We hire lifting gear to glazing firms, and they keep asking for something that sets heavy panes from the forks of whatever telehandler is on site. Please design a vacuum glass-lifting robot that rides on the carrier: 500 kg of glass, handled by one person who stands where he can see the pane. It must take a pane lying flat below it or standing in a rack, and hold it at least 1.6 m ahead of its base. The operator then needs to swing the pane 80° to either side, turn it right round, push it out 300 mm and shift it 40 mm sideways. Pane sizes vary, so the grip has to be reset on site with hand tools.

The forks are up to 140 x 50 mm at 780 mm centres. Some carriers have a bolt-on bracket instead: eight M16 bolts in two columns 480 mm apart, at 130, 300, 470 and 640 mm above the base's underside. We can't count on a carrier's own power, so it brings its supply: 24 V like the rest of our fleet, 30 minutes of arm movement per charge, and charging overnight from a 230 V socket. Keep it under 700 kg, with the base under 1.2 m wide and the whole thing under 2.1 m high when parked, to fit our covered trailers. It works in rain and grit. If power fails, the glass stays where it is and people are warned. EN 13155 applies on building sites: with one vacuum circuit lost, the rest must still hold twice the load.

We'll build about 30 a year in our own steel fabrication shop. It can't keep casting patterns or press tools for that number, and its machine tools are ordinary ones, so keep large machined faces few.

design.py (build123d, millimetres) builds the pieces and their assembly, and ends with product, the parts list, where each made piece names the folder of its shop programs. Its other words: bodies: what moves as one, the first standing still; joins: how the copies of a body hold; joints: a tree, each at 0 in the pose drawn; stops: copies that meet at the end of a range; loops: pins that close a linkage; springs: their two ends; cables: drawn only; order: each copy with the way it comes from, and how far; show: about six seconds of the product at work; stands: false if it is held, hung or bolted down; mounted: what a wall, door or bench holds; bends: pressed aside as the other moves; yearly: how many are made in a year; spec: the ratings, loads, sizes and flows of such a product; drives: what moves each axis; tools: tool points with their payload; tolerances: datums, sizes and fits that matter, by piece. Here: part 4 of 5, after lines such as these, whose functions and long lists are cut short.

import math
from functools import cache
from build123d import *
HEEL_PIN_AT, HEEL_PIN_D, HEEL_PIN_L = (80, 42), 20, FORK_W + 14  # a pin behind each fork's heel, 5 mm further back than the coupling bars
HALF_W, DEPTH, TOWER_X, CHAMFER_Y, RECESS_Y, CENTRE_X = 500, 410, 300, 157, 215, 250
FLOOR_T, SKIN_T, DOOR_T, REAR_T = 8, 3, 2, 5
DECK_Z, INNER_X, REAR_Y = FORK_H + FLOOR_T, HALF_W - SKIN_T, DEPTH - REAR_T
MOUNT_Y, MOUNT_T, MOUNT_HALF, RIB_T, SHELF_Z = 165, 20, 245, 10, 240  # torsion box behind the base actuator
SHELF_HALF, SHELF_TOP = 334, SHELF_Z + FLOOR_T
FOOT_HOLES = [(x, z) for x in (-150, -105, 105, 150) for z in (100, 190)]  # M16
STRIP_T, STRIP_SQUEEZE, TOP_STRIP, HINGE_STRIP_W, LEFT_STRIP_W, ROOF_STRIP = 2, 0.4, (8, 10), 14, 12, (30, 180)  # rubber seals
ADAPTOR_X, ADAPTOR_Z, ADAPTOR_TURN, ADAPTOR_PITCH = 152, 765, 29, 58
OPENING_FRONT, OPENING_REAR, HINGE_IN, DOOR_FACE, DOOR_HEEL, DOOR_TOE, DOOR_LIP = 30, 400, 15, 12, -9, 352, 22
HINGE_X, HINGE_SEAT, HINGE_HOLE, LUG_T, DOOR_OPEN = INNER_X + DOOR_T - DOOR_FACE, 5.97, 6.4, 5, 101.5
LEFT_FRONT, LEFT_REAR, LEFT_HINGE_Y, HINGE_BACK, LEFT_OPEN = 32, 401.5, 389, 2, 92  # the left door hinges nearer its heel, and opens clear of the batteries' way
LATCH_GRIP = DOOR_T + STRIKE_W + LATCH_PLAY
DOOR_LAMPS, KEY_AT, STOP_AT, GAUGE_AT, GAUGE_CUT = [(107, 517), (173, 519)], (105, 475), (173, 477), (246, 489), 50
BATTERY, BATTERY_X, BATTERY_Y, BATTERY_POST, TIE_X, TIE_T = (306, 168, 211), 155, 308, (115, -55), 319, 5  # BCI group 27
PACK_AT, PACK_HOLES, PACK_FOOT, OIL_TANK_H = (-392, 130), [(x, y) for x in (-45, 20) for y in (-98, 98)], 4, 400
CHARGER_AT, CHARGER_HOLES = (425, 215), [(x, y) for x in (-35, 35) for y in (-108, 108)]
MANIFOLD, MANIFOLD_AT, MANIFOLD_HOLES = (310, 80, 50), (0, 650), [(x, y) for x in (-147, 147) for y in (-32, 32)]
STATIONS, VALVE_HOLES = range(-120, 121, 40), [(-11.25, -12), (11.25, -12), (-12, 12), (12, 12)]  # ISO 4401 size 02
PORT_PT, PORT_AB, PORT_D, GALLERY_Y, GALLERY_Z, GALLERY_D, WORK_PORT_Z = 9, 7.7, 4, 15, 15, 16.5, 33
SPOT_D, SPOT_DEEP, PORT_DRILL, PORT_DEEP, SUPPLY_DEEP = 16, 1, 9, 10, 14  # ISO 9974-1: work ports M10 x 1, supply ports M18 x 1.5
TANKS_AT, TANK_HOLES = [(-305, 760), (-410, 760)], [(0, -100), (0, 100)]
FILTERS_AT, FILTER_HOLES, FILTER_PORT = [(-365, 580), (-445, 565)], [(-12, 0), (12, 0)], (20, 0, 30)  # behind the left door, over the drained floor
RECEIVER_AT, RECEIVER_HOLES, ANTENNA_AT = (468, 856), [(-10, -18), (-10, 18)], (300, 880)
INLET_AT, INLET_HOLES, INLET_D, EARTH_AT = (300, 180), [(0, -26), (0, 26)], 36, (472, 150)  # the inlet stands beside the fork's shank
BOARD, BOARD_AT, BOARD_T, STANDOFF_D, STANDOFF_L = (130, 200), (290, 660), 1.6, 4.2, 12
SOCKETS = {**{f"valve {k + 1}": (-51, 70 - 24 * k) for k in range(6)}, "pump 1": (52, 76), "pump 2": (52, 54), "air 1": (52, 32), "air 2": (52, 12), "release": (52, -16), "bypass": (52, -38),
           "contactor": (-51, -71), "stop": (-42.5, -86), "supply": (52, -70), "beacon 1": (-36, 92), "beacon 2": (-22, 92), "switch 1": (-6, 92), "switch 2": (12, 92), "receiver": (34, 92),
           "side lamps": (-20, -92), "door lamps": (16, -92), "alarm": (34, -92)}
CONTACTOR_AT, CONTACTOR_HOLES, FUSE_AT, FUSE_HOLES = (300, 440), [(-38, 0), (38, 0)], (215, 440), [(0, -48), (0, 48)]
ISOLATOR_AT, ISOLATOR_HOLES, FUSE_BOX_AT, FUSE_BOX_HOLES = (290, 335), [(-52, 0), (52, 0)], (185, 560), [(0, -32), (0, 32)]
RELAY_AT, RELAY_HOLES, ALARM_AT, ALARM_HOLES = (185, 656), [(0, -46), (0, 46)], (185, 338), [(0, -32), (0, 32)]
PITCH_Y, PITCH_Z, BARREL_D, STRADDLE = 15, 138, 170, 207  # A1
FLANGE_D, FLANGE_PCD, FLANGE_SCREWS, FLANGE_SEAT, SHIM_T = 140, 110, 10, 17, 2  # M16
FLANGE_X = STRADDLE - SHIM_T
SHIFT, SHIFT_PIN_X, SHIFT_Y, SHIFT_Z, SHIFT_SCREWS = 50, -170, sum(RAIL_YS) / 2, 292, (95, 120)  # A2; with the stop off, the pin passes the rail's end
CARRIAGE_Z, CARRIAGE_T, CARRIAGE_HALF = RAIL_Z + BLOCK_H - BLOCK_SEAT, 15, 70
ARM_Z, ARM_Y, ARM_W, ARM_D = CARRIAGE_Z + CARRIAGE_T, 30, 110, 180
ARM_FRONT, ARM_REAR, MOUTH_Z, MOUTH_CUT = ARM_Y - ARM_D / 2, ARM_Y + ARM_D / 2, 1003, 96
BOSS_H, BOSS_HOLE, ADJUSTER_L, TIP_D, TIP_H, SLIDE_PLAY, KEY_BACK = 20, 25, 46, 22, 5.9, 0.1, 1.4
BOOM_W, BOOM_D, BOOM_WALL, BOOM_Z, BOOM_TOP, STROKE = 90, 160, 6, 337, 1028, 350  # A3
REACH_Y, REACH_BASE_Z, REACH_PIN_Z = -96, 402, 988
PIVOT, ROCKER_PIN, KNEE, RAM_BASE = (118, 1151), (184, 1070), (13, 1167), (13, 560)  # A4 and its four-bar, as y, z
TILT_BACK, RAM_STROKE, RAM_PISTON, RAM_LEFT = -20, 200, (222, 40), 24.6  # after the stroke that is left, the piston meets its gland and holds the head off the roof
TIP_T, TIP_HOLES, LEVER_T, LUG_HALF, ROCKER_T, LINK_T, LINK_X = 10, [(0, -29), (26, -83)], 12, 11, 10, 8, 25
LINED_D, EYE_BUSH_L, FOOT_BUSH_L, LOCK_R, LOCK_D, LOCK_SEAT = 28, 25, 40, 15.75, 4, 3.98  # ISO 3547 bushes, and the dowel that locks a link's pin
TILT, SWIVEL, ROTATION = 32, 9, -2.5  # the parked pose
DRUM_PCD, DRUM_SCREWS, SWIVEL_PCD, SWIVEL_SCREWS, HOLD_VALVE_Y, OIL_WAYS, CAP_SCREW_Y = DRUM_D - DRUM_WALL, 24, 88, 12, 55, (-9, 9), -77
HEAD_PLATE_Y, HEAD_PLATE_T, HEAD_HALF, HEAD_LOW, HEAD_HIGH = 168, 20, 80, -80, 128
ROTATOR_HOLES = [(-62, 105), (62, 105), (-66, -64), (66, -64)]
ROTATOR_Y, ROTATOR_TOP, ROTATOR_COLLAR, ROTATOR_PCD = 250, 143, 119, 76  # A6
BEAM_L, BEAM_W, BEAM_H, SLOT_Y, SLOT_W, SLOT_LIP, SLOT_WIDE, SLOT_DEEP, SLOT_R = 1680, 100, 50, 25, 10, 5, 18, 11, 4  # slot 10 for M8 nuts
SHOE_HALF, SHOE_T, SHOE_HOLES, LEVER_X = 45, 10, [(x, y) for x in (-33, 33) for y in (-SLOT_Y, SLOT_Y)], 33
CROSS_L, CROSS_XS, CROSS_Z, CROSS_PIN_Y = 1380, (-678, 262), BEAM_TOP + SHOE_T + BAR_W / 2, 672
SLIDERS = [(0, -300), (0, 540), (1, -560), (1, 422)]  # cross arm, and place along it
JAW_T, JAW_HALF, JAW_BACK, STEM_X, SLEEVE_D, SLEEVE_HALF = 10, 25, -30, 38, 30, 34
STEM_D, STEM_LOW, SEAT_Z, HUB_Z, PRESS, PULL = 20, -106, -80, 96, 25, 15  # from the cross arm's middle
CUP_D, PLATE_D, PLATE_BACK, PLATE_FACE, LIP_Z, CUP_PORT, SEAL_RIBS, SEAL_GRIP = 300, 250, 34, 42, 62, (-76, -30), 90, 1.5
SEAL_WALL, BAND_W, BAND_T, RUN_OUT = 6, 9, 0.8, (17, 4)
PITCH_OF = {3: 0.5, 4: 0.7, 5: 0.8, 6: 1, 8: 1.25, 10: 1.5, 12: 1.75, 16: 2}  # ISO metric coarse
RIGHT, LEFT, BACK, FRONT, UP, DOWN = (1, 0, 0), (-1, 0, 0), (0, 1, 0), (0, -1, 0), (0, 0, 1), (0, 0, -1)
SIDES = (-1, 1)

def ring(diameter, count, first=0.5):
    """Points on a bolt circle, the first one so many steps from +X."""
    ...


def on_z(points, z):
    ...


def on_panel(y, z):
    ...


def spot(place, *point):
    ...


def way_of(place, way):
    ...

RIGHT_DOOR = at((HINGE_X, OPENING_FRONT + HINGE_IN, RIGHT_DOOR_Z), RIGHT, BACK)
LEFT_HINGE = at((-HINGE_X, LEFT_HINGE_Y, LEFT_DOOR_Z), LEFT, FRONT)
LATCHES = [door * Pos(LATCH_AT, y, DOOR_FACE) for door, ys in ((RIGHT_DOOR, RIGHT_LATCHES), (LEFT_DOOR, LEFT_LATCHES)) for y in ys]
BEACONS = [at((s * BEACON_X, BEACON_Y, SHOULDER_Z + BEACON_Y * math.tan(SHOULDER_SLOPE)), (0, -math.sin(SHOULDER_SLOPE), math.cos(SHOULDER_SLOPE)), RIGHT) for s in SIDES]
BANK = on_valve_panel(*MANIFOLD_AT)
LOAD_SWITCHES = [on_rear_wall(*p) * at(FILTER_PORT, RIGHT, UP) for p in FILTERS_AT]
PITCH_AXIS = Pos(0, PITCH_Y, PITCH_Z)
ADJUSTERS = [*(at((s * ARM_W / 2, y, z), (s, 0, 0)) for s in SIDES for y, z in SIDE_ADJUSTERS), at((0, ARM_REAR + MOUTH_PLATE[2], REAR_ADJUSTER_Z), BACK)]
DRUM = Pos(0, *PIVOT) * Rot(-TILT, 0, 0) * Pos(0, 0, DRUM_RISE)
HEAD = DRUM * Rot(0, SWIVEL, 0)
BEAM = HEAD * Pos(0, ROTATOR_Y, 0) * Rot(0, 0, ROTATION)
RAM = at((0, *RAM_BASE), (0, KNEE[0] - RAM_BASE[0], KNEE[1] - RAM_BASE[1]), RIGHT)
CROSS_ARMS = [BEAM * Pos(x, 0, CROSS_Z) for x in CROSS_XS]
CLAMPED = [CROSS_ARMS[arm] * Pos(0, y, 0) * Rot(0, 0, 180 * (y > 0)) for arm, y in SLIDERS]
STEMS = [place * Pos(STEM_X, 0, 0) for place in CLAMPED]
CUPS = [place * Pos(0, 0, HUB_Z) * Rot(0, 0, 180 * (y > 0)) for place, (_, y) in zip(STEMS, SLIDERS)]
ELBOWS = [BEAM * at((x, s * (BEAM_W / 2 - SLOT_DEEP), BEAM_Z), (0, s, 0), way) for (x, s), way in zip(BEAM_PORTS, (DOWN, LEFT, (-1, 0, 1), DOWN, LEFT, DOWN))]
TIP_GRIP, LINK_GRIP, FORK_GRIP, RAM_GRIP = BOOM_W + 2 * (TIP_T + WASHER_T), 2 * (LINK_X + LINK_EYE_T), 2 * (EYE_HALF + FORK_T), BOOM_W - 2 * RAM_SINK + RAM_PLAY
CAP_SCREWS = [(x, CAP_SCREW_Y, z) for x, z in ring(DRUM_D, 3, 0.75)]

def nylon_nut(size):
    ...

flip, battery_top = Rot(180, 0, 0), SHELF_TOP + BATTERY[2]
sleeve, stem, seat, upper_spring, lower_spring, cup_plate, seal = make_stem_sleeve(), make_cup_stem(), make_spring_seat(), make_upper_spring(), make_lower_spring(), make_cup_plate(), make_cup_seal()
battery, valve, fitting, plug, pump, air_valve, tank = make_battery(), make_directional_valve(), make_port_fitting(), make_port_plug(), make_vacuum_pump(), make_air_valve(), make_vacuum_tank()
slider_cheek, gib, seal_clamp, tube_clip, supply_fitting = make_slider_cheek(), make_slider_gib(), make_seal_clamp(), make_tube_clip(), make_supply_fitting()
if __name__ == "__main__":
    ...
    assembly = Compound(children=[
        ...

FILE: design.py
        *[place * Pos(0, 0, SEAT_Z - 4) * flip * nylon_nut(16) for place in STEMS],  # Stem nut
        *[place * cup_plate for place in CUPS],  # Cup plate
        *[place * seal for place in CUPS],  # Cup seal
        *[place * Pos(0, 0, PLATE_BACK - 3) * Rot(0, 0, 45) * seal_clamp for place in CUPS],  # Seal clamp
        *[place * Pos(*CUP_PORT, PLATE_BACK) * flip * fitting for place in CUPS],  # Cup fitting
    ])


# ---------------------------------------------------------------- product
STEEL, S355, SHEET, BAR_STEEL, PIN_STEEL, BRONZE = "mild steel S235", "structural steel S355", "steel DC01", "steel C45", "alloy steel 42CrMo4", "phosphor bronze"
RED, GREY, ZINC, BLACK = "#a3202b paint", "#3c4043 paint", "zinc steel", "black plastic"
MADE = [
    (S355, RED, "Fork tube, Cross member, Floor, Mount plate, Rib, Shelf, Rear wall, Coupling post, Coupling bar, Socket, Shift anchor, Long hinge lug, Short hinge lug, Hook base, Hook bracket"),
    (SHEET, RED, "Left skin, Right skin, Left inner wall, Right inner wall, Left side, Right side, Right door, Left door, Centre cover, Valve panel, Service hatch, Charger hatch, Hose guard"),
    (STEEL, RED, "Heel cradle, Door strike, Guard bracket, Battery fence"),
    (S355, RED, "Outer tube, Foot doubler, Adjuster boss, Mouth plate, Rear doubler, Cylinder lug"),
    (S355, GREY, "Saddle cheek, Saddle plate, Rail stop, Carriage, Inner tube, Tail plate, Ram boss, Tip cheek, Tip bridge, Link, Pivot hub, Link hub, Drum, Drum lug, Head plate, Beam seat, Beam clamp, Bundle bracket"),
    (S355, ZINC, "Support bar, Support plate, Cross arm, Arm core, Shoe, Slot bar, Slider jaw, Slider cheek, Slider gib, Stem sleeve"),
    (STEEL, ZINC, "Battery tie, Electric panel, Latch cam, Pin cap, Eye spacer, Spring seat"),
    ("wear steel 450 HB", GREY, "Rocker"),
    (SHEET, "steel", "Flange shim, Mouth shim, Tail shim"),
    (BAR_STEEL, ZINC, "Adjuster"),
    (PIN_STEEL, "chrome", "Pivot pin, Link pin, Ram pin"),
    (PIN_STEEL, ZINC, "Fork pin, Cup stem"),
    (BRONZE, "bronze", "Bush, Thrust washer, Mouth pad, Tail pad, Wear tip, Wear puck"),
    ("aluminium 6061-T6", "aluminium", "Manifold, Beam, Cup plate, Support pad"),
    ("aluminium 6061-T6", GREY, "Drum cap, End cap"),
    ("spring steel", ZINC, "Upper spring, Lower spring"),
    ("rubber EPDM", "black rubber", "Cup seal, Hatch seal"),
    ("FR4", "green plastic", "Controller board"),
]
STANDARD = {  # socket cap screws are class 12.9; screws on the arm are set with thread locker, and those in the beam's bores with thread sealant
    "ISO4762 M3x8": "Board screw", "ISO4762 M5x40": "Valve screw", "ISO4762 M6x10": "Pack screw", "ISO4762 M6x20": "Drum screw, Pump screw", "ISO4762 M6x30": "Holding valve screw",
    "ISO4762 M6x35": "Clamp screw", "ISO4762 M6x45": "Air valve screw", "ISO4762 M6x60": "Manifold screw", "ISO4762 M8x10": "Stop screw", "ISO4762 M8x16": "Coupling screw, Bracket screw",
    "ISO4762 M8x20": "Beam clamp screw, Slot screw, Shoe screw", "ISO4762 M8x35": "Rail stop screw", "ISO4762 M10x25": "Head screw, Rotator screw", "ISO4762 M10x30": "Block screw", "ISO4762 M12x30": "Cylinder screw", "ISO4762 M12x40": "Rail screw",
    "ISO4762 M16x45": "Foot screw, Saddle screw, Cheek screw", "ISO7380 M5x8": "Cam screw, Guard screw, Clip screw", "ISO7380 M5x10": "Inlet screw",
    "ISO7380 M6x10": "Cover screw, Hatch screw, Service screw, Charger screw, Panel screw, Drum plug", "ISO7380 M6x12": "Adaptor screw, Hook screw", "ISO7380 M6x16": "Rear screw", "ISO7380 M6x25": "Door keeper",
    "ISO10642 M5x10": "Pad screw", "ISO10642 M6x16": "Pin screw", "ISO10642 M8x25": "Tail screw", "ISO10642 M10x30": "Seat screw", "ISO4017 M12x20": "End bolt", "ISO4026 M6x12": "Cap set screw",
    "ISO4032 M6": "Earth nut", "ISO7040 M8": "Tie nut", "ISO7040 M16": "Stem nut", "ISO4035 M12x1": "Lamp nut, Antenna nut", "ISO4035 M24x1.5": "Lock nut", "CLINCH M6": "Clinch nut", "CLINCH M5": "Guard nut",
    "ISO2338 4x10": "Lock dowel", "ISO2338 6x12": "Hinge pin", "ISO2338 6x32": "Core pin", "ISO2338 8x16": "Block dowel", "ISO2338 12x24": "Dowel, Foot dowel",
    "ROD M8x240": "Tie rod", "STUD M6x20": "Earth stud", "STANDOFF M3x12": "Standoff",
}


def threads(points, way, size, depth, pitch=None, male=False):
    return [{"male": male, "d": size, "pitch": pitch or PITCH_OF[size], "from": list(p), "to": list(Vector(p) + Vector(way) * depth)} for p in points]


def neck(size, pitch, depth):
    """The thread that runs down from a fitting's shoulder."""
    return threads([(0, 0, 0)], DOWN, size, depth, pitch, male=True)


def unit(name, grams, finish, tapped=(), material="steel"):
    return {"bought": name, "grams": grams, "finish": finish, "material": material, **({"threads": list(tapped)} if tapped else {})}


PITCH_UNIT, SHIFT_UNIT = "helical hydraulic rotary actuator 14.5 kNm 110 degrees 210 bar with counterbalance valve", "hydraulic cylinder 32/20 x 100 210 bar with holding valve"
REACH_UNIT, TILT_UNIT = "hydraulic cylinder 50/30 x 350 210 bar with holding valve and 130 bar relief on the piston side", "hydraulic cylinder 65/25 x 200 210 bar with holding valve"
SWIVEL_UNIT, ROTATOR_UNIT = "helical hydraulic rotary actuator 2400 Nm 180 degrees", "helical hydraulic rotary actuator 1100 Nm 360 degrees with holding valve"
LATCH_UNIT, PANEL_NUT = "quarter-turn latch M22 with square insert", "panel nut M22x1.5"
UNITS = {
    "Pitch actuator housing": unit(PITCH_UNIT, 42000, "#6d7073 paint", threads([(MOUNT_Y - PITCH_Y, z - PITCH_Z, x) for x, z in FOOT_HOLES], LEFT, 16, 30)),
    "Pitch actuator shaft": unit(PITCH_UNIT, 22000, "steel", [t for s in SIDES for t in threads(on_z(ring(FLANGE_PCD, FLANGE_SCREWS), s * FLANGE_X), (0, 0, -s), 16, 24)]),
    "Shift rail": unit("roller guide rail size 45 x 300", 3100, "steel"),
    "Shift block": unit("roller guide block size 45, long, flanged, 276 kN static", 4400, "steel"),
    "Shift cylinder barrel": unit(SHIFT_UNIT, 1500, RED, threads([(0, CARRIAGE_Z - SHIFT_Z, -x) for x in SHIFT_SCREWS], FRONT, 12, 20)),
    "Shift cylinder rod": unit(SHIFT_UNIT, 600, "chrome"),
    "Reach cylinder barrel": unit(REACH_UNIT, 4900, RED),
    "Reach cylinder rod": unit(REACH_UNIT, 3000, "chrome", threads([(0, 0, REACH_PIN_Z - REACH_BASE_Z - 50)], UP, 20, 20, 1.5, male=True)),
    "Rod end": unit("rod end 25 mm M20x1.5", 420, RED, threads([(0, 0, -50)], UP, 20, 24, 1.5)),
    "Tilt cylinder barrel": unit(TILT_UNIT, 6400, GREY),
    "Tilt cylinder rod": unit(TILT_UNIT, 2600, "blackened steel"),
    **{name: unit(f"PTFE-lined steel bush ISO 3547 25x28x{length}", length, "steel") for name, length in (("Knee bush", ROCKER_T), ("Eye bush", EYE_BUSH_L), ("Foot bush", FOOT_BUSH_L))},
    "Swivel actuator housing": unit(SWIVEL_UNIT, 13500, GREY),
    "Swivel actuator shaft": unit(SWIVEL_UNIT, 7000, "steel", threads(on_z(ring(SWIVEL_PCD, SWIVEL_SCREWS), HEAD_PLATE_Y), DOWN, 10, 19)),
    "Holding valve": unit("double counterbalance valve 210 bar", 450, ZINC),
    "Rotator housing": unit(ROTATOR_UNIT, 19000, GREY, threads([(x, HEAD_PLATE_Y + HEAD_PLATE_T - ROTATOR_Y, z) for x, z in ROTATOR_HOLES], BACK, 10, 18)),
    "Rotator shaft": unit(ROTATOR_UNIT, 5000, "steel", threads(on_z(ring(ROTATOR_PCD, 6), ROTATOR_TOP), DOWN, 10, 19)),
    "Battery": unit("AGM battery 12 V 100 Ah, group 27", 29000, BLACK, material="lead"),
    "Power pack": unit("hydraulic power pack 24 V 2 kW 210 bar with relief valve, filter and 8 l tank", 27000, "black paint"),
    "Directional valve": unit("4/3 proportional solenoid valve NG4 24 V 1.2 A", 900, "black paint"),
    "Bypass valve": unit("2/2 proportional solenoid valve NG4 24 V 1.2 A, normally open", 650, "black paint"),
    "Port fitting": unit("hose fitting M10x1 with ISO 9974-2 seal", 18, ZINC, neck(10, 1, 8)),
    "Supply fitting": unit("hose fitting M18x1.5 with ISO 9974-2 seal", 65, ZINC, neck(18, 1.5, 12)),
    "Port plug": unit("screw plug M18x1.5 with ISO 9974-2 seal", 35, ZINC, neck(18, 1.5, 12)),
    "Vacuum pump": unit("diaphragm vacuum pump 24 V 1.8 A 32 l/min with check valve", 1900, "aluminium", material="aluminium"),
    "Air valve": unit("3/2 solenoid vacuum valve 24 V 0.4 A", 300, "aluminium", material="aluminium"),
    "Vacuum tank": unit("vacuum reservoir 2 l", 1100, "aluminium", threads(on_z(TANK_HOLES, 0), UP, 6, 12), "aluminium"),

    "Vacuum filter": unit("vacuum filter with water trap for 8 mm tube", 180, "light grey plastic", threads(on_z(FILTER_HOLES, 0), UP, 6, 12) + threads([FILTER_PORT], LEFT, 10, 10, 1), "aluminium"),
    "Load switch": unit("diaphragm vacuum switch M10x1 with a volt-free contact, closing at 0.1 bar", 60, ZINC, neck(10, 1, 8)),
    "Vacuum switch": unit("digital vacuum switch 24 V", 70, "light grey plastic", material="ABS"),
    "Charger": unit("battery charger 230 V to 24 V 15 A with mains fuse", 1800, "black paint", material="aluminium"),
    "Mains inlet": unit("mains inlet 230 V 16 A with earth", 90, "blue plastic", material="PA6"),
    "Contactor": unit("DC contactor 24 V 150 A", 420, BLACK, material="PA6"),
    "Main fuse": unit("fuse 150 A in holder", 110, BLACK, material="PA6"),
    "Isolator": unit("battery isolator 24 V 200 A", 300, "red plastic", material="PA6"),
    "Fuse box": unit("blade fuse box with fuses 15 A and 20 A", 60, BLACK, material="PA6"),
    "Safety relay": unit("emergency stop relay 24 V, two channels, monitored reset, contacts 10 A", 220, "yellow plastic", material="PA6"),
    "Failure alarm": unit("power failure sounder 24 V with watchdog input, arming input and its own cell", 120, BLACK, material="ABS"),
    "Radio receiver": unit("radio remote receiver 24 V with display, two stop contacts, a start contact and a release contact", 600, BLACK, threads(on_z(RECEIVER_HOLES, 0), UP, 6, 12), "ABS"),
    "Antenna": unit("stub antenna 433 MHz M12", 40, BLACK, neck(12, 1, 16), "ABS"),
    "Battery gauge": unit("battery gauge 24 V", 80, "white plastic", material="ABS"),
    "Panel lamp": unit("LED lamp 24 V M12", 12, "chrome", neck(12, 1, 24)),
    "Buzzer": unit("buzzer 24 V M12", 12, BLACK, neck(12, 1, 24), "ABS"),
    "Green beacon": unit("green LED beacon 24 V M22", 90, "#13a05a plastic", neck(22, 1.5, 24), "PC"),
    "Red beacon": unit("red LED beacon 24 V M22", 90, "#e8283c plastic", neck(22, 1.5, 24), "PC"),
    "Stop button": unit("emergency stop button 22 mm with two break contacts", 60, "red plastic", neck(22, 1.5, 18), "PA6"),
    "Stop collar": unit("emergency stop collar 60 mm", 5, "yellow plastic", material="PVC"),
    "Key switch": unit("key switch 22 mm 24 V 16 A", 70, "chrome", neck(22, 1.5, 18)),
    "Latch housing": unit(LATCH_UNIT, 35, ZINC, neck(22, 1.5, 16.5), "zinc"),
    "Round latch housing": unit(LATCH_UNIT, 30, BLACK, neck(22, 1.5, 16.5), "zinc"),
    "Latch insert": unit(LATCH_UNIT, 20, ZINC, threads([(0, 0, -LATCH_GRIP - 2.8)], UP, 5, 11), "zinc"),
    **{name: unit(PANEL_NUT, 10, ZINC, threads([(0, 0, 0)], UP, 22, 6, 1.5)) for name in ("Latch nut", "Beacon nut", "Switch nut")},
    "Conduit adaptor": unit("conduit flange elbow NW29", 80, "#33363a plastic", material="PA6"),
    "Conduit coupling": unit("conduit coupling NW29 with foot", 160, "#8a8d90 plastic", material="PA6"),
    "Hose clamp": unit("hose clamp DIN 3015-1 group 3 for 24 mm", 25, BLACK, material="PP"),
    "Beam elbow": unit("push-in elbow 8 mm M8", 20, BLACK, neck(8, 1.25, 7), "brass"),
    "Cup fitting": unit("push-in fitting 8 mm M10x1", 15, "nickel", neck(10, 1, 8), "brass"),
    **{name: unit("slot nut 10 M8", 16, ZINC, threads([(0, 0, -1)], DOWN, 8, 9)) for name in ("Slot nut", "Stop nut", "Bracket nut")},
    "Shoe lever": unit("clamp lever M8x12", 80, BLACK, neck(8, 1.25, 12), "zinc"),
    "Slider lever": unit("clamp lever M8x16", 85, ZINC, neck(8, 1.25, 16), "zinc"),
    "Seal clamp": unit("worm drive band clamp DIN 3017 250-270 x 9", 55, "stainless steel", material="stainless steel 304"),
    "Tube clip": unit("P-clip 8 mm", 4, ZINC),
    "Pad keeper": unit("set screw with dog point and locking patch ISO 4028 M12x20", 12, ZINC, neck(12, 1.75, 14)),
    "Earth washer": unit("toothed washer DIN 6798 M6", 1, ZINC),
    "Hole plug": unit("snap-in blanking plug 32 mm", 3, BLACK, material="LDPE"),
    "Door top seal": unit("self-adhesive EPDM sponge strip 8 x 10", 7, "black rubber", material="rubber EPDM"),
    **{name: unit(f"self-adhesive EPDM strip {width} x 2", grams, "black rubber", material="rubber EPDM")
       for name, width, grams in (("Right hinge seal", HINGE_STRIP_W, 20), ("Left hinge seal", LEFT_STRIP_W, 21), ("Roof seal", ROOF_STRIP[0], 12))},
    "Heel pin": unit("ball lock pin 20 x 160, self-locking, with push button, hardened stainless steel", 480, ZINC),
    **{name: unit("pull dowel ISO 8735 20x60 with M10 thread", 135, "steel") for name in ("Saddle pilot", "Cheek dowel")},
    "Diamond pin": unit("diamond locating pin 12 x 13.5 with shoulder, shank 8 m6 x 12, hardened and ground", 12, "steel"),
    "Pin shim": unit("shim ring DIN 988 25x35x1.5", 6, "steel"),
    "Grommet": unit("open grommet for a 22 mm hole in 6 mm plate", 3, "black rubber", material="rubber EPDM"),
    **{name: unit("grease nipple DIN 71412 M6", 3, ZINC, neck(6, 1, 6)) for name in ("Grease nipple", "Slide nipple")},
    "Detent pin": unit("detent pin 6 x 35 with ring", 16, ZINC),
}
PLANNED = {"Shelf": threads([(s * TIE_X, BATTERY_Y, 0) for s in SIDES], UP, 8, FLOOR_T), "Cup stem": threads([(0, 0, HUB_Z)], UP, 16, 22, male=True), "Cup plate": threads([(0, 0, RUN_OUT[1])], UP, 16, 25 - RUN_OUT[1]),
           "Adjuster": threads([(0, 0, 0)], UP, 24, ADJUSTER_L, 1.5, male=True), "Adjuster boss": threads([(0, 0, 0)], UP, 24, BOSS_H, 1.5)}
PIECES = {name: {"folder": name.lower().replace(" ", "_"), "material": material, "finish": finish, **({"threads": PLANNED[name]} if name in PLANNED else {})}
          for material, finish, group in MADE for name in group.split(", ")}
PIECES |= {name: {"bought": size, "finish": ZINC} for size, group in STANDARD.items() for name in group.split(", ")} | UNITS


def copies(listing):
    """ "Rib-1..2, Shelf" stands for Rib-1, Rib-2 and Shelf-1."""
    found = []
    for entry in listing.split(", "):
        name, _, numbers = entry.partition("-")
        first, _, last = (numbers or "1").partition("..")
        found += [f"{name}-{k}" for k in range(int(first), int(last or first) + 1)]
    return found


def joined(kind, these, those):
    """Joins each of these to the one of those in the same place, or all to a single one."""
    these, those = copies(these), copies(those)
    return [[copy, those[k * len(those) // len(these)], kind] for k, copy in enumerate(these)]


def put(listing, way, travel):
    return {"put": [listing] if listing[0] == "@" else copies(listing), "from": [round(c, 5) for c in way], "travel": travel}


def thread_in(listing, *moves):
    """Several straight moves, from the place outward."""
    return {"put": [listing] if listing[0] == "@" else copies(listing), "path": [list(move) for move in moves]}


def group(name, first, *steps):
    return {"group": name, "steps": [{"put": [first] if first[0] == "@" else copies(first)}, *steps]}


def joint(name, kind, on, moves, place, axis, limits=None, **more):
    return {"name": name, "type": kind, "on": on, "moves": moves, "at": list(spot(place, 0, 0, 0)), "axis": list(way_of(place, axis)), **({"range": list(limits)} if limits else {}), **more}


GLASS, ACROSS, ALONG = way_of(BEAM, UP), way_of(BEAM, BACK), way_of(BEAM, RIGHT)


def against(way):
    return tuple(-c for c in way)


BODIES = {
    "frame": [],
    "right door": copies("Right door, Door top seal-1, Right hinge seal, Latch housing-1..2, Latch nut-1..2, Panel lamp-4..5, Lamp nut-4..5, Battery gauge, Key switch, Stop button, Stop collar, Switch nut-1..2"),
    "left door": copies("Left door, Door top seal-2, Left hinge seal, Round latch housing-1..2, Latch nut-3..4"),
    **{f"latch {k}": copies(f"Latch insert-{k}, Latch cam-{k}, Cam screw-{k}") for k in (1, 2, 3, 4)},
    "saddle": copies("Pitch actuator shaft, Saddle cheek-1..2, Flange shim-1..2, Saddle pilot-1..2, Saddle screw-1..20, Cheek dowel-1..4, Cheek screw-1..6, Saddle plate, Conduit coupling-1..2, Coupling screw-1..4, "
                     "Shift anchor-1..2, Shift rail-1..2, Rail screw-1..12, Rail stop-1..2, Rail stop screw-1..4, Shift cylinder rod, Fork pin-1, Pin cap-6, Pin screw-6"),
    "arm": copies("Shift block-1..2, Block screw-1..12, Shift cylinder barrel, Cylinder screw-1..2, Carriage, Block dowel-1..4, Outer tube, Foot doubler-1..2, Adjuster boss-1..5, Mouth plate, Rear doubler, Adjuster-1..5, "
                  "Mouth shim-1..2, Mouth pad-1..2, Pad keeper-1..2, Slide nipple-1..4, Wear tip-1..5, Lock nut-1..5, "
                  "Cylinder lug-1..2, Guard bracket-1..2, Guard nut-1..4, Hose guard, Guard screw-1..4, Reach cylinder barrel, Fork pin-2, Pin cap-7, Pin screw-7"),
    "boom": copies("Reach cylinder rod, Rod end, Eye spacer-1..2, Inner tube, Grommet, Tail plate, Tail shim-1..2, Tail pad-1..2, Tail screw-1..4, Wear puck-1..4, Tip cheek-1..2, Tip bridge, Hose clamp-1..2, "
                   "Clamp screw-1..4, Ram boss-1..2, Ram pin, Pivot pin-1..3, Pin shim-1..6, Thrust washer-1..4, Pin cap-1..3, Pin cap-8, Pin screw-1..3, Pin screw-8"),
    "tilt barrel": copies("Tilt cylinder barrel, Foot bush"),
    "tilt rod": copies("Tilt cylinder rod, Eye bush"),
    "rocker": copies("Rocker-1..2, Pivot hub-2, Bush-5..6, Knee bush-1..2, Grease nipple-3"),
    "link": copies("Link-1..2, Thrust washer-5..8, Link pin-1..2, Lock dowel-1..2, Pin cap-4..5, Pin screw-4..5"),
    "drum": copies("Drum, Drum lug-1..2, Pivot hub-1, Link hub, Bush-1..4, Grease nipple-1..2, Drum cap, Cap set screw-1..3, Drum plug, Swivel actuator housing, Drum screw-1..24, Holding valve, Holding valve screw-1..2"),
    "head": copies("Swivel actuator shaft, Head plate, Head screw-1..12, Dowel-1, Diamond pin, Rotator housing, Rotator screw-1..4"),
    "beam": copies("Rotator shaft, Beam seat, Seat screw-1..6, Dowel-2, Beam, Beam clamp-1..2, Beam clamp screw-1..8, Slot nut-1..6, Slot screw-1..6, End cap-1..2, End bolt-1..4, Stop nut, Stop screw, Beam elbow-1..6, "
                   "Bundle bracket, Bracket nut-1..2, Bracket screw-1..2, Hose clamp-3, Clamp screw-5..6, Tube clip-1..2, Clip screw-1..2"),
    **{f"cross arm {k}": copies(f"Cross arm-{k}, Arm core-{k}, Core pin-{4 * k - 3}..{4 * k}, Shoe-{k}, Slot bar-{2 * k - 1}..{2 * k}, Shoe screw-{4 * k - 3}..{4 * k}, Shoe lever-{k}, Detent pin-{2 * k - 1}..{2 * k}") for k in (1, 2)},
    **{f"slider {k}": copies(f"Slider jaw-{2 * k - 1}..{2 * k}, Slider cheek-{2 * k - 1}..{2 * k}, Slider gib-{k}, Stem sleeve-{k}, Slider lever-{k}, Upper spring-{k}, Lower spring-{k}") for k in (1, 2, 3, 4)},
    **{f"cup {k}": copies(f"Cup stem-{k}, Spring seat-{k}, Stem nut-{k}, Cup plate-{k}, Cup seal-{k}, Seal clamp-{k}, Cup fitting-{k}") for k in (1, 2, 3, 4)},
}
WELDS = [("Cross member-1..2", "Fork tube-1"), ("Cross member-1..2", "Fork tube-2"), ("Fork tube-1..2, Mount plate, Rib-1..2, Rear wall, Left skin, Right skin, Left inner wall, Right inner wall, Left side, Right side", "Floor"),
         ("Mount plate, Rib-1..2, Rear wall, Battery fence-1..2", "Shelf"), ("Coupling post-1..2, Left side, Right side, Short hinge lug-1..2, Door strike-1, Earth stud", "Rear wall"),
         ("Coupling bar-1..2", "Coupling post-1..2"), ("Left inner wall, Right inner wall", "Valve panel"), ("Hook bracket-1..2", "Hook base-1..2"), ("Socket-1..2", "Fork tube-1..2"),
         ("Heel cradle-1..2", "Fork tube-1..2"), ("Heel cradle-1..2", "Rear wall"), ("Cross member-1..2", "Floor"),
         ("Left side, Left inner wall", "Left skin"), ("Right side, Right inner wall, Long hinge lug-1..2", "Right skin"), ("Door strike-2", "Left side"), ("Support plate-1..2", "Support bar-1..2"),
         ("Shift anchor-1..2", "Saddle plate"), ("Carriage, Foot doubler-1..2, Adjuster boss-1..4, Mouth plate, Rear doubler, Cylinder lug-1..2, Guard bracket-1..2", "Outer tube"), ("Adjuster boss-5", "Rear doubler"),
         ("Tip cheek-1..2, Tail plate, Ram boss-1..2", "Inner tube"), ("Tip cheek-1..2", "Tip bridge"), ("Rocker-1..2", "Pivot hub-2"), ("Drum lug-1..2", "Drum"), ("Drum lug-1..2", "Pivot hub-1"), ("Drum lug-1..2", "Link hub"),
         ("Shoe-1..2", "Cross arm-1..2"), ("Slider jaw-1..8", "Stem sleeve-1..4"), *[(f"Slider cheek-{2 * k - 1}..{2 * k}", f"Slider jaw-{n}") for k in (1, 2, 3, 4) for n in (2 * k - 1, 2 * k)]]
PRESSED = [("Hinge pin-1..2", "Long hinge lug-1..2"), ("Hinge pin-3..4", "Short hinge lug-1..2"), ("Standoff-1..6", "Electric panel"), ("Wear puck-1..4", "Inner tube"), ("Wear tip-1..5", "Adjuster-1..5"),
           ("Bush-1..2", "Pivot hub-1"), ("Bush-3..4", "Link hub"), ("Bush-5..6", "Pivot hub-2"), ("Knee bush-1..2", "Rocker-1..2"), ("Eye bush", "Tilt cylinder rod"), ("Foot bush", "Tilt cylinder barrel"),
           ("Dowel-1, Diamond pin", "Head plate"), ("Dowel-2", "Beam seat"), ("Foot dowel-1..2", "Mount plate"), ("Saddle pilot-1..2", "Saddle cheek-1..2"), ("Lock dowel-1..2", "Link-2"),
           ("Cheek dowel-1..4", "Saddle cheek-1..2"), ("Block dowel-1..4", "Carriage"), ("Core pin-1..8", "Arm core-1..2"), ("Core pin-1..8", "Cross arm-1..2"),
           ("Clinch nut-1..8", "Left skin, Right skin"), ("Clinch nut-9..16", "Left inner wall, Right inner wall"), ("Clinch nut-17..20", "Right side"), ("Clinch nut-21..28", "Centre cover"),
           ("Clinch nut-29..43", "Electric panel"), ("Clinch nut-44..59", "Valve panel"), ("Guard nut-1..4", "Guard bracket-1..2")]
SNAPPED = [("Hole plug-1..8", "Rear wall"), ("Battery gauge", "Right door"), ("Vacuum switch-1..2", "Right side"), ("Detent pin-1..4", "Cross arm-1..2"), ("Grommet", "Inner tube"), ("Heel pin-1..2", "Heel cradle-1..2")]
GLUED = [("Door top seal-1..2", "Right door, Left door"), ("Right hinge seal, Left hinge seal", "Right door, Left door"), ("Roof seal-1..2", "Left skin, Right skin")]
CLAMPED_ON = [("Seal clamp-1..4", "Cup seal-1..4"), ("Cup seal-1..4", "Cup plate-1..4")]
RESTING = [("Support bar-1..2", "Fork tube-1..2"), ("Battery-1..2", "Shelf")]

SHOE_IN, SHOE_OUT = SHOE_HALF + 10, BEAM_L / 2 - SHOE_HALF  # a shoe's middle at the stop nut and at the end cap
SLIDER_IN, SLIDER_OUT = BEAM_W / 2 + JAW_HALF, CROSS_PIN_Y - 4.5 - JAW_HALF
HOUSINGS = copies("Latch housing-1..2, Round latch housing-1..2")
JOINTS = [
    joint("pitch", "hinge", "frame", "saddle", PITCH_AXIS, RIGHT, (0, 110)),
    joint("shift", "slide", "saddle", "arm", Pos(0, SHIFT_Y, SHIFT_Z), RIGHT, (-SHIFT, SHIFT)),
    joint("reach", "slide", "arm", "boom", Pos(0, ARM_Y, MOUTH_Z - MOUTH_CUT), UP, (0, STROKE)),
    joint("tilt", "hinge", "boom", "drum", Pos(0, *PIVOT), RIGHT, (TILT_BACK, 102)),  # with the pitch at its end, the cups then face straight down
    joint("swivel", "hinge", "drum", "head", DRUM, BACK, (-90 - SWIVEL, 90 - SWIVEL)),
    joint("rotation", "hinge", "head", "beam", BEAM, UP, (-180 - ROTATION, 180 - ROTATION)),
    joint("rocker", "hinge", "boom", "rocker", Pos(0, *ROCKER_PIN), RIGHT),
    joint("knee", "hinge", "rocker", "link", Pos(0, *KNEE), RIGHT),
    joint("ram foot", "hinge", "boom", "tilt barrel", RAM, RIGHT),
    joint("ram", "slide", "tilt barrel", "tilt rod", RAM, UP),
    *[joint(f"latch {k + 1}", "hinge", "right door" if k < 2 else "left door", f"latch {k + 1}", place, UP, (0, 90), holds_by=[HOUSINGS[k], f"Latch insert-{k + 1}"]) for k, place in enumerate(LATCHES)],
    joint("right door", "hinge", "frame", "right door", RIGHT_DOOR, FRONT, (0, DOOR_OPEN), after={"latch 1": 90, "latch 2": 90}),
    joint("left door", "hinge", "frame", "left door", LEFT_HINGE, FRONT, (0, LEFT_OPEN), after={"latch 3": 90, "latch 4": 90}),
    *[joint(f"cross arm {k + 1}", "slide", "beam", f"cross arm {k + 1}", place, RIGHT, sorted(math.copysign(end, x) - x for end in (SHOE_IN, SHOE_OUT)), holds_by=copies(f"Slot bar-{2 * k + 1}, Beam"))  # the lever holds it until the shoe's four screws are tight
      for k, (place, x) in enumerate(zip(CROSS_ARMS, CROSS_XS))],
    *[joint(f"slider {k + 1}", "slide", f"cross arm {arm + 1}", f"slider {k + 1}", place, FRONT, (SLIDER_IN - abs(y), SLIDER_OUT - abs(y)), holds_by=copies(f"Slider gib-{k + 1}, Cross arm-{arm + 1}"))
      for k, (place, (arm, y)) in enumerate(zip(CLAMPED, SLIDERS))],
    *[joint(f"cup {k + 1}", "slide", f"slider {k + 1}", f"cup {k + 1}", place, UP, (-PRESS, PULL)) for k, place in enumerate(STEMS)],
]

DRUM_WAY, HEAD_WAY, SLANT = way_of(DRUM, BACK), way_of(HEAD, BACK), way_of(BEACONS[0], UP)


def pinned(pin_name, cap, way, grip):
    return [put(pin_name, way, grip + 5), put(f"Pin cap-{cap}", against(way), 10), put(f"Pin screw-{cap}", against(way), 20)]


def shimmed(k):
    """Pivot pin k, with a shim under its head and one under its cap."""
    return [put(f"Pin shim-{2 * k - 1}", LEFT, 10), put(f"Pin shim-{2 * k}", RIGHT, 10), *pinned(f"Pivot pin-{k}", k, RIGHT, TIP_GRIP)]


def latched(k, out):
    return [put(f"{HOUSINGS[k - 1]}, Latch insert-{k}", out, 30), put(f"Latch nut-{k}", against(out), 30), put(f"Latch cam-{k}", against(out), 10), put(f"Cam screw-{k}", against(out), 15)]


def clinched(sheet, nuts, behind, way, travel):
    """A sheet gets its nuts on the press before it is fitted."""
    return [group(sheet.lower(), sheet, put(f"Clinch nut-{nuts}", behind, 10)), put(f"@{sheet.lower()}", way, travel)]


def cup_unit(k):
    """A cup is sprung into its slider, which then slides on from the cross arm's end."""
    outward, under = way_of(CLAMPED[k - 1], FRONT), against(GLASS)
    return [group(f"cup {k}", f"Cup plate-{k}", put(f"Cup seal-{k}", GLASS, 30), put(f"Seal clamp-{k}", under, 45), put(f"Cup fitting-{k}", under, 20)),
            group(f"slider {k}", f"Stem sleeve-{k}", put(f"Slider jaw-{2 * k - 1}", under, 20), put(f"Slider jaw-{2 * k}", GLASS, 20), put(f"Slider cheek-{2 * k - 1}..{2 * k}", outward, 60),
                  put(f"Slider gib-{k}", outward, 60), put(f"Slider lever-{k}", under, 20), put(f"Upper spring-{k}", GLASS, 20), put(f"Cup stem-{k}", GLASS, 220),
                  put(f"Lower spring-{k}", under, 80), put(f"Spring seat-{k}", under, 70), put(f"Stem nut-{k}", under, 30), put(f"@cup {k}", GLASS, 30)),
            put(f"@slider {k}", outward, CROSS_L / 2 - abs(SLIDERS[k - 1][1]) + 2 * JAW_HALF)]


ORDER = [
    # the welded frame and towers
    {"put": copies("Fork tube-1..2")}, put("Cross member-1..2", UP, 100), put("Floor", UP, 50), put("Mount plate", FRONT, 400), put("Rib-1..2", UP, 200), put("Rear wall", BACK, 120), put("Shelf", UP, 800),
    put("Battery fence-1..2", UP, 750), put("Coupling post-1..2", BACK, 120), put("Coupling bar-1..2", BACK, 60), put("Earth stud", FRONT, 420), put("Foot dowel-1..2", FRONT, 350),
    put("Heel cradle-1..2", BACK, 120), put("Socket-1..2", UP, 950), *clinched("Left inner wall", "9..12", BACK, FRONT, 400), *clinched("Right inner wall", "13..16", BACK, FRONT, 400),
    *clinched("Valve panel", "44..59", FRONT, UP, 400), *clinched("Left skin", "1..4", BACK, UP, 950), *clinched("Right skin", "5..8", BACK, UP, 950),
    put("Long hinge lug-1..2, Door strike-1", RIGHT, 60), put("Short hinge lug-1..2", LEFT, 60), thread_in("Hinge pin-1..2", (0, 0, 15), (60, 0, 0)), thread_in("Hinge pin-3..4", (0, 0, 15), (-60, 0, 0)),
    put("Left side", LEFT, 50), *clinched("Right side", "17..20", LEFT, RIGHT, 50),
    thread_in("Door strike-2", (0, 30, 0), (-50, 0, 0)),
    # what the cabinet holds
    put("Green beacon, Red beacon", SLANT, 30), *[thread_in(f"Beacon nut-{k + 1}", Vector(SLANT) * -30, (0, 0, -130), (s * 130, 0, 0)) for k, s in enumerate(SIDES)],
    thread_in("Charger", (0, 0, 15), (150, 0, 0)), thread_in("Charger screw-1..4", (0, 0, 300), (150, 0, 0)), put("Mains inlet", BACK, 40), put("Inlet screw-1..2", BACK, 20),
    *[thread_in(name, (0, -50, 0), (60, 0, 0)) for name in ("Earth washer", "Earth nut-1", "Earth nut-2")], put("Antenna", BACK, 20), thread_in("Antenna nut", (0, -20, 0), (-200, 0, 0), (0, 50, 0)),
    thread_in("Radio receiver", (-5, 0, 0), (0, -20, 0), (0, 0, -200), (100, 0, 0)), put("Rear screw-5..6", BACK, 20), put("Tie rod-2", UP, 240), put("Tie nut-2", UP, 20),
    thread_in("Vacuum tank-1..2", (0, -30, 0), (0, 0, -160), (-260, 0, 0)), put("Rear screw-1..4", BACK, 20),
    *[step for k in (1, 2) for step in (group(f"filter {k}", f"Vacuum filter-{k}", put(f"Load switch-{k}", RIGHT, 15)), thread_in(f"@filter {k}", (0, -30, 0), (-200, 0, 0)))], put("Rear screw-10..13", BACK, 20),
    thread_in("Power pack", (0, 0, 15), (-20, 12, 0), (-180, 0, 0)), thread_in("Pack screw-1..4", (0, 0, OIL_TANK_H + 20), (0, 20, 0), (-180, 0, 0)),
    group("valve bank", "Manifold", put("Directional valve-1..6, Bypass valve", BACK, 20), put("Valve screw-1..28", BACK, 50), put("Supply fitting-1..2", LEFT, 20), put("Port plug-1..2", RIGHT, 20),
          *[put(", ".join(f"Port fitting-{n}" for n in range(first, 13, 2)), way, 20) for first, way in ((1, DOWN), (2, UP))]),
    put("@valve bank", BACK, 160), put("Vacuum pump-1..2, Air valve-1..2", BACK, 160), put("Manifold screw-1..4, Pump screw-1..8, Air valve screw-1..4", BACK, 170),
    group("electrics", "Electric panel", put("Standoff-1..6, Clinch nut-29..40", LEFT, 20), put("Clinch nut-41..43", FRONT, 10),
          put("Controller board, Contactor, Main fuse, Isolator, Fuse box, Safety relay, Failure alarm", RIGHT, 20), put("Board screw-1..6, Panel screw-1..12", RIGHT, 15)),
    thread_in("@electrics", (0, -20, 0), (150, 0, 0)), put("Rear screw-7..9", BACK, 20),
    put("Battery-2", LEFT, 850), put("Battery-1", LEFT, 520), put("Battery tie", LEFT, 880), thread_in("Tie rod-1", (0, 0, 10), (-200, 0, 0)), thread_in("Tie nut-1", (0, 0, 20), (-200, 0, 0)),
    put("Panel lamp-1..3, Buzzer, Vacuum switch-1..2", RIGHT, 40), thread_in("Lamp nut-1..3, Lamp nut-6", (-35, 0, 0), (0, 0, -150), (80, 0, 0)),
    thread_in("Roof seal-1", (40, 0, 0), (0, 0, 40)), thread_in("Roof seal-2", (-40, 0, 0), (0, 0, 40)), put("Hatch seal", BACK, 80), put("Service hatch", BACK, 80), put("Service screw-1..8", BACK, 15),
    *clinched("Centre cover", "21..28", BACK, FRONT, 420), put("Cover screw-1..8, Conduit adaptor-1..2", FRONT, 20), put("Adaptor screw-1..8", FRONT, 15), put("Charger hatch", RIGHT, 20), put("Hatch screw-1..4", RIGHT, 15),
    group("right door", "Right door", put("Right hinge seal", LEFT, 30), *latched(1, RIGHT), *latched(2, RIGHT), put("Stop collar", RIGHT, 10), put("Panel lamp-4..5, Battery gauge, Key switch, Stop button", RIGHT, 60), put("Lamp nut-4..5, Switch nut-1..2", LEFT, 55)),
    thread_in("@right door", (0, 0, 7.5), (0, -5.5, 0), (60, 0, 0)), put("Door top seal-1", RIGHT, 30),
    group("left door", "Left door", put("Left hinge seal", RIGHT, 30), *latched(3, LEFT), *latched(4, LEFT)), thread_in("@left door", (0, 0, 7.5), (0, 5.3, 0), (-60, 0, 0)),
    put("Door top seal-2", LEFT, 30), put("Door keeper-1..2", BACK, 30),
    # pitch and shift
    *[group(f"guard bracket {k}", f"Guard bracket-{k}", put(f"Guard nut-{2 * k - 1}..{2 * k}", BACK, 10)) for k in (1, 2)],
    group("outer arm", "Outer tube", put("Carriage", DOWN, 20), put("Foot doubler-1, Adjuster boss-1..2", LEFT, 30), put("Foot doubler-2, Adjuster boss-3..4", RIGHT, 30), put("Rear doubler", BACK, 50), put("Adjuster boss-5", BACK, 50),
          put("Mouth plate, Cylinder lug-1..2", FRONT, 60), put("@guard bracket 1", FRONT, 60), put("@guard bracket 2", FRONT, 60),
          put("Block dowel-1..4", DOWN, 20), put("Shift block-1..2", DOWN, 20), put("Block screw-1..12", DOWN, 45), put("Shift cylinder barrel, Shift cylinder rod", DOWN, 60), put("Cylinder screw-1..2", UP, 40),
          thread_in("Reach cylinder barrel, Reach cylinder rod", (0, -5, 0), (0, 0, 640)), *pinned("Fork pin-2", 7, RIGHT, FORK_GRIP), put("Rod end", UP, 30),
          put("Slide nipple-1", FRONT, 60), thread_in("Slide nipple-3", (0, -8, 0), (-40, 0, 0)), put("Slide nipple-2, Slide nipple-4", BACK, 20)),
    group("saddle", "Saddle plate", put("Shift anchor-1..2", UP, 20), put("Pitch actuator housing, Pitch actuator shaft", DOWN, 50),
          *[put(name, way, 70) for k, way in ((1, LEFT), (2, RIGHT))
            for name in (f"Flange shim-{k}", f"Saddle cheek-{k}", f"Saddle pilot-{k}, Cheek dowel-{2 * k - 1}..{2 * k}", f"Cheek screw-{3 * k - 2}..{3 * k}, Saddle screw-{10 * k - 9}..{10 * k}")],
          put("Shift rail-1..2", UP, 120), put("Rail screw-1..12", UP, 120), put("@outer arm", RIGHT, 450),
          *pinned("Fork pin-1", 6, FRONT, FORK_GRIP), put("Rail stop-1..2", UP, 40), put("Rail stop screw-1..4", UP, 50),
          put("Conduit coupling-1", LEFT, 20), put("Conduit coupling-2", RIGHT, 20), put("Coupling screw-1..2", LEFT, 20), put("Coupling screw-3..4", RIGHT, 20)),
    put("@saddle", FRONT, 350), put("Foot screw-1..8", BACK, 280), put("Hole plug-1..8", BACK, 15),
    # reach and tilt
    group("tilt cylinder", "Tilt cylinder barrel, Tilt cylinder rod", put("Foot bush, Eye bush", RIGHT, 60)),
    group("inner arm", "Inner tube", put("Tail plate", DOWN, 60), put("Tip cheek-1, Ram boss-1, Wear puck-1..2", LEFT, 30), put("Tip cheek-2, Ram boss-2, Wear puck-3..4", RIGHT, 30), put("Tip bridge", FRONT, 80),
          *[put(name, way, 30) for k, way in ((1, FRONT), (2, BACK)) for name in (f"Tail shim-{k}", f"Tail pad-{k}", f"Tail screw-{2 * k - 1}..{2 * k}")],
          put("@tilt cylinder", UP, 660), *pinned("Ram pin", 8, RIGHT, RAM_GRIP)),
    put("@inner arm", UP, 700), put("Mouth shim-1..2", UP, 85), put("Mouth pad-1..2", UP, 85), put("Pad keeper-1..2", FRONT, 60), put("Eye spacer-1..2", FRONT, 50), *shimmed(3), put("Grommet", BACK, 30),
    *[step for k, place in enumerate(ADJUSTERS, 1) for step in (group(f"adjuster {k}", f"Adjuster-{k}", put(f"Wear tip-{k}", way_of(place, DOWN), 10)), put(f"@adjuster {k}", way_of(place, UP), 45))],
    put("Lock nut-1..2, Hose clamp-1", LEFT, 30), put("Lock nut-3..4, Hose clamp-2", RIGHT, 30), put("Lock nut-5", BACK, 30), put("Clamp screw-1..2", LEFT, 60), put("Clamp screw-3..4", RIGHT, 60),
    put("Hose guard", FRONT, 100), put("Guard screw-1..4", FRONT, 15),
    group("rocker", "Pivot hub-2", put("Rocker-1", LEFT, 50), put("Rocker-2", RIGHT, 50), put("Bush-5, Knee bush-1", LEFT, 30), put("Bush-6, Knee bush-2", RIGHT, 30), put("Grease nipple-3", BACK, 10)),
    put("@rocker", BACK, 250), put("Thrust washer-3..4", BACK, 60), *shimmed(2),
    # the head
    group("drum", "Drum", put("Drum lug-1..2", way_of(DRUM, DOWN), 20), put("Pivot hub-1, Link hub", RIGHT, 100), put("Bush-1, Bush-3", LEFT, 30), put("Bush-2, Bush-4", RIGHT, 30),
          thread_in("Grease nipple-1..2", (0, 12, 0), Vector(DRUM_WAY) * 220),
          put("Swivel actuator housing, Swivel actuator shaft", DRUM_WAY, 270), put("Drum screw-1..24", DRUM_WAY, 30), put("Drum cap", against(DRUM_WAY), 45), put("Drum plug", LEFT, 15),
          *[put(f"Cap set screw-{k + 1}", way_of(DRUM, Vector(x, 0, z).normalized()), 15) for k, (x, _, z) in enumerate(CAP_SCREWS)],
          put("Holding valve", way_of(DRUM, UP), 30), put("Holding valve screw-1..2", way_of(DRUM, UP), 35), put("Head plate", HEAD_WAY, 20), put("Head screw-1..12, Dowel-1, Diamond pin", HEAD_WAY, 40),
          put("Rotator housing, Rotator shaft", HEAD_WAY, 20), put("Rotator screw-1..4", against(HEAD_WAY), 40), put("Beam seat", GLASS, 20), put("Seat screw-1..6, Dowel-2", GLASS, 35)),
    put("@drum", UP, 150), put("Thrust washer-1..2", BACK, 60), *shimmed(1), put("Thrust washer-5, Thrust washer-7", LEFT, 20), put("Thrust washer-6, Thrust washer-8", RIGHT, 20),
    put("Link-1", LEFT, 40), put("Link-2", RIGHT, 40), *pinned("Link pin-1", 4, RIGHT, LINK_GRIP), *pinned("Link pin-2", 5, RIGHT, LINK_GRIP), put("Lock dowel-1..2", RIGHT, 15),
    group("beam", "Beam", put("Slot nut-2, Slot nut-5, Stop nut", ALONG, 860), put("Slot nut-3..4", ALONG, 800), put("Slot nut-1, Slot nut-6, Bracket nut-1..2", against(ALONG), 800),
          put("Slot bar-1..2", against(ALONG), 250), put("Slot bar-3..4", ALONG, 650), put("End cap-1", against(ALONG), 20), put("End cap-2", ALONG, 20), put("End bolt-1..2", against(ALONG), 30),
          put("End bolt-3..4", ALONG, 30), put("Stop screw", GLASS, 20), put("Beam elbow-1..3", against(ACROSS), 25), put("Beam elbow-4..6", ACROSS, 25),
          put("Bundle bracket", against(GLASS), 20), put("Bracket screw-1..2", against(GLASS), 20), put("Hose clamp-3", GLASS, 60), put("Clamp screw-5..6", GLASS, 60)),
    put("@beam", GLASS, 50), put("Beam clamp-1", against(ACROSS), 20), put("Beam clamp-2", ACROSS, 20), put("Beam clamp screw-1..4, Slot screw-1..3", against(ACROSS), 25), put("Beam clamp screw-5..8, Slot screw-4..6", ACROSS, 25),
    put("Tube clip-1..2", against(ACROSS), 15), put("Clip screw-1..2", against(ACROSS), 15),
    *[step for k in (1, 2) for step in (group(f"cross arm {k}", f"Shoe-{k}", put(f"Cross arm-{k}", GLASS, 20), put(f"Arm core-{k}", ACROSS, 950), put(f"Core pin-{4 * k - 3}..{4 * k}", ALONG, 40)),
                                        put(f"@cross arm {k}", GLASS, 20))], put("Shoe screw-1..8, Shoe lever-1..2", GLASS, 25),
    *[step for k in (1, 2, 3, 4) for step in cup_unit(k)], put("Detent pin-1..2", against(GLASS), 50), put("Detent pin-3..4", GLASS, 50),
    # transport fittings
    put("Heel pin-1", RIGHT, HEEL_PIN_L + 5), put("Heel pin-2", LEFT, HEEL_PIN_L + 5),
    *[step for k in (1, 2) for step in (group(f"hook {k}", f"Hook base-{k}", put(f"Hook bracket-{k}", FRONT, 10)), put(f"@hook {k}", FRONT, 20))], put("Hook screw-1..8", FRONT, 20),
    *[step for k, out in ((1, LEFT), (2, RIGHT)) for step in (group(f"support {k}", f"Support bar-{k}", put(f"Support plate-{k}", out, 10), put(f"Support pad-{k}", out, 10), put(f"Pad screw-{4 * k - 3}..{4 * k}", out, 15)),
                                                              put(f"@support {k}", UP, 640))],
]


def bends(corners, radius):
    """A line through corners, which are rounded to radius or as far as their straights allow: (corner's number, point, direction)."""
    points = [Vector(c) for c in corners]
    ways = [(b - a).normalized() for a, b in zip(points, points[1:])]
    half = [0, *(math.tan(math.radians(u.get_angle(v)) / 2) for u, v in zip(ways, ways[1:])), 0]
    room = [(b - a).length / max(p + q, 1e-9) for a, b, p, q in zip(points, points[1:], half, half[1:])]
    line = [(0, points[0], ways[0])]
    for k in range(1, len(points) - 1):
        cut = half[k] * min(radius, room[k - 1], room[k])
        line += [(k, points[k] - ways[k - 1] * cut, ways[k - 1]), (k, points[k] + ways[k] * cut, ways[k])]
    line.append((len(points) - 1, points[-1], ways[-1]))
    return [station for station, following in zip(line, line[1:]) if (following[1] - station[1]).length > 2] + line[-1:]


def lead(diameter, finish, *route, radius=None):
    """A cable or hose round corners; a name among them is the body that carries those after it."""
    body, bodies, corners = "frame", [], []
    for item in route:
        if isinstance(item, str):
            body = item
        else:
            bodies.append(body)
            corners.append(item)
    return {"d": diameter, "finish": finish, "through": [[bodies[k], tuple(point), tuple(way)] for k, point, way in bends(corners, radius or 3.5 * diameter)]}


def coil(finish, turns, elbow, k, *middle):
    """A coiled 8 mm tube from an elbow on the beam to cup k."""
    start, out, end = Vector(spot(ELBOWS[elbow], 26, 0, 22)), Vector(way_of(ELBOWS[elbow], RIGHT)), Vector(spot(CUPS[k - 1], *CUP_PORT, PLATE_BACK - 18))
    tail = end - Vector(GLASS) * 140  # past the slider
    axis, steps, through = Spline(*middle, tail - Vector(GLASS) * 70 - Vector(0, 0, 25)), 4 * turns, [["beam", tuple(start), tuple(out)]]
    spoke = (axis % 0).cross(Vector(UP))
    for n in range(steps + 1):
        centre, along = axis @ (n / steps), axis % (n / steps)
        spoke = along.cross(spoke).normalized()
        way = along.cross(spoke) * math.tau * COIL_R + along * axis.length / turns
        through.append(["beam" if 2 * n < steps else f"cup {k}", tuple(centre + spoke * COIL_R), tuple(way.normalized())])
    first = max(range(2, 6), key=lambda n: Vector(through[n][2]).dot((Vector(through[n][1]) - start).normalized()))  # the tails leave where the coil points their way
    last = max(range(-5, -1), key=lambda n: Vector(through[n][2]).dot((tail - Vector(through[n][1])).normalized()))
    return {"d": 8, "finish": finish, "through": [through[0], *through[first:len(through) + last + 1], *[[f"cup {k}", tuple(p), GLASS] for p in (tail, end)]]}


def from_board(socket, lane, level=None):
    """Out of a socket, and up the right tower in a lane of its own."""
    _, y, z = start = spot(on_panel(*BOARD_AT), *SOCKETS[socket], STANDOFF_L + 12)
    return [start, (lane, y, z)] + ([(lane, y, level)] if level else [])


def work_port(station, s):
    """The end of the fitting below or above a valve."""
    return spot(BANK, STATIONS[station], s * (MANIFOLD[1] / 2 - SPOT_DEEP + 18), WORK_PORT_Z)


def into_conduit(hand, k, y):
    """From y forward into the left or right conduit, as the kth of the six that lie side by side in it."""
    dx, dz = ring(22, 6)[k]
    return [(hand * ADAPTOR_X + dx, depth, ADAPTOR_Z + dz) for depth in (y, RECESS_Y - 19)]


def work_hoses(station, hand, upper, lower, lane):
    """An axis's pair, DN4: the upper one passes the valve panel's window, the lower one loops under the panel, which gives the centre cover its slack."""
    (x, y, _), ahead = work_port(station, 1), into_conduit(hand, lower, 246)
    return [lead(8, RUBBER, work_port(station, 1), (x, y, 738), *into_conduit(hand, upper, y + 11 * lane)),
            lead(8, RUBBER, work_port(station, -1), (x, y, 558), (x, 246, 558), (x, 246, 605), (ahead[0][0], 246, 670 + 22 * lane), *ahead)]


RUBBER, SLEEVE, RED_TUBE, RED_WIRE, LOOM, COIL_R = "black rubber", "#2f3236 fabric", "#e0283c plastic", "red plastic", "grey plastic", 25
POST_Y, POST_Z, MOTOR_Z, PORT_Z = BATTERY_Y + BATTERY_POST[1], SHELF_TOP + BATTERY[2] + 12, DECK_Z + OIL_TANK_H + 259, DECK_Z + OIL_TANK_H + 30
POSTS = [(s * BATTERY_X + e * BATTERY_POST[0], POST_Y, POST_Z) for s in SIDES for e in SIDES]  # minus, the link's two ends, plus
MOTOR = [(PACK_AT[0] + s * 25, PACK_AT[1], MOTOR_Z) for s in SIDES]
FUSE, CONTACTS = [spot(on_panel(*FUSE_AT), 0, s * 26, 36) for s in SIDES], [spot(on_panel(*CONTACTOR_AT), 0, s * 15, 62) for s in SIDES]
ISOLATOR = [spot(on_panel(*ISOLATOR_AT), s * 34, 0, 55) for s in SIDES]

FUSE_FEED, CONTROL_FUSE, CHARGER_FUSE = [spot(on_panel(*FUSE_BOX_AT), *p, 32) for p in ((8, -14), (-10, 14), (-12, -14))]
RELAY = [spot(on_panel(*RELAY_AT), 0, z, 66) for z in (-26, -6, 24, 10)]  # stop button; supply and contact; the receiver's stop contacts; reset
ARMING = [spot(place, 11, 0, 26) for place in LOAD_SWITCHES]
KEY, STOP = [spot(RIGHT_DOOR, *p, DOOR_FACE - 48) for p in (KEY_AT, STOP_AT)]
SUPPLY = [
    lead(11, RUBBER, POSTS[1], (*POSTS[1][:2], 520), (*POSTS[2][:2], 520), POSTS[2]),
    lead(11, RED_WIRE, POSTS[3], (*POSTS[3][:2], 525), (338, 215, 525), (338, 125, 470), (450, 125, 414), (450, 215, 414), FUSE[0]),
    lead(11, RED_WIRE, FUSE[1], (470, 215, 466), (470, *ISOLATOR[0][1:]), ISOLATOR[0]),
    lead(11, RED_WIRE, ISOLATOR[1], (470, *ISOLATOR[1][1:]), (470, *CONTACTS[0][1:]), CONTACTS[0]),
    lead(11, RED_WIRE, CONTACTS[1], (475, *CONTACTS[1][1:]), (475, 110, 505), (330, 110, 560), (330, 232, 560), (200, 232, 520), (-314, 232, 520), (-314, 232, 790), (MOTOR[1][0], PACK_AT[1], 790), MOTOR[1]),
    lead(11, RUBBER, MOTOR[0], (MOTOR[0][0], PACK_AT[1], 815), (-336, 250, 815), (-336, 250, 560), (*POSTS[0][:2], 515), POSTS[0]),
    lead(8, LOOM, (INLET_AT[0], DEPTH - 25, INLET_AT[1]), (INLET_AT[0], 345, INLET_AT[1]), (CHARGER_AT[0], 345, 115), (CHARGER_AT[0], CHARGER_AT[1] + 98, 115)),
    lead(4, "#9ab52a plastic", (INLET_AT[0] + 10, DEPTH - 25, INLET_AT[1]), (INLET_AT[0] + 10, 360, INLET_AT[1]), (EARTH_AT[0], 360, EARTH_AT[1]), (EARTH_AT[0], REAR_Y - 20, EARTH_AT[1])),
    lead(6, RED_WIRE, (401, 215, 472), (428, 215, 472), (428, *FUSE_FEED[1:]), FUSE_FEED),
    lead(6, RED_WIRE, (440, CHARGER_AT[1] - 98, 115), (440, 85, 115), (440, 85, 546), (425, *CHARGER_FUSE[1:]), CHARGER_FUSE),
    lead(6, RUBBER, (410, CHARGER_AT[1] - 98, 115), (410, 90, 115), (320, 90, 490), (320, 235, 490), (-260, 235, 490), (POSTS[0][0], POST_Y - 6, POST_Z + 3)),
    lead(4, RED_WIRE, CONTROL_FUSE, (420, *CONTROL_FUSE[1:]), (430, 60, 570), "right door", (425, 75, 650), (425, KEY[1], KEY[2] - 5), (KEY[0], KEY[1], KEY[2] - 5)),
    lead(4, RED_WIRE, "right door", (KEY[0], KEY[1], KEY[2] + 5), (415, KEY[1], KEY[2] + 5), (432, 70, 660), "frame", (445, 65, 560), *from_board("supply", 445)[::-1]),
    lead(4, RUBBER, *from_board("supply", 410, 520), (410, 132, 520), (342, 132, 520), (342, 245, 498), (-260, 245, 498), (POSTS[0][0], POST_Y + 6, POST_Z + 3)),
    lead(6, LOOM, "right door", STOP, (425, *STOP[1:]), (440, 80, 680), "frame", (462, 70, 600), (462, *RELAY[0][1:]), RELAY[0]),
    lead(6, LOOM, RELAY[1], (452, *RELAY[1][1:]), (436, 250, 620), *from_board("stop", 436)[::-1]),
    lead(5, LOOM, RELAY[2], (450, *RELAY[2][1:]), (448, 334, RELAY[2][2]), (448, 334, RECEIVER_AT[1] - 30)),
    lead(4, LOOM, RELAY[3], (472, *RELAY[3][1:]), (472, 334, RELAY[3][2]), (472, 334, RECEIVER_AT[1] - 30)),
    lead(5, LOOM, *from_board("contactor", 420), (420, 350, 500), (420, 350, 440), (390, 350, 440), (390, 328, 440)),
]
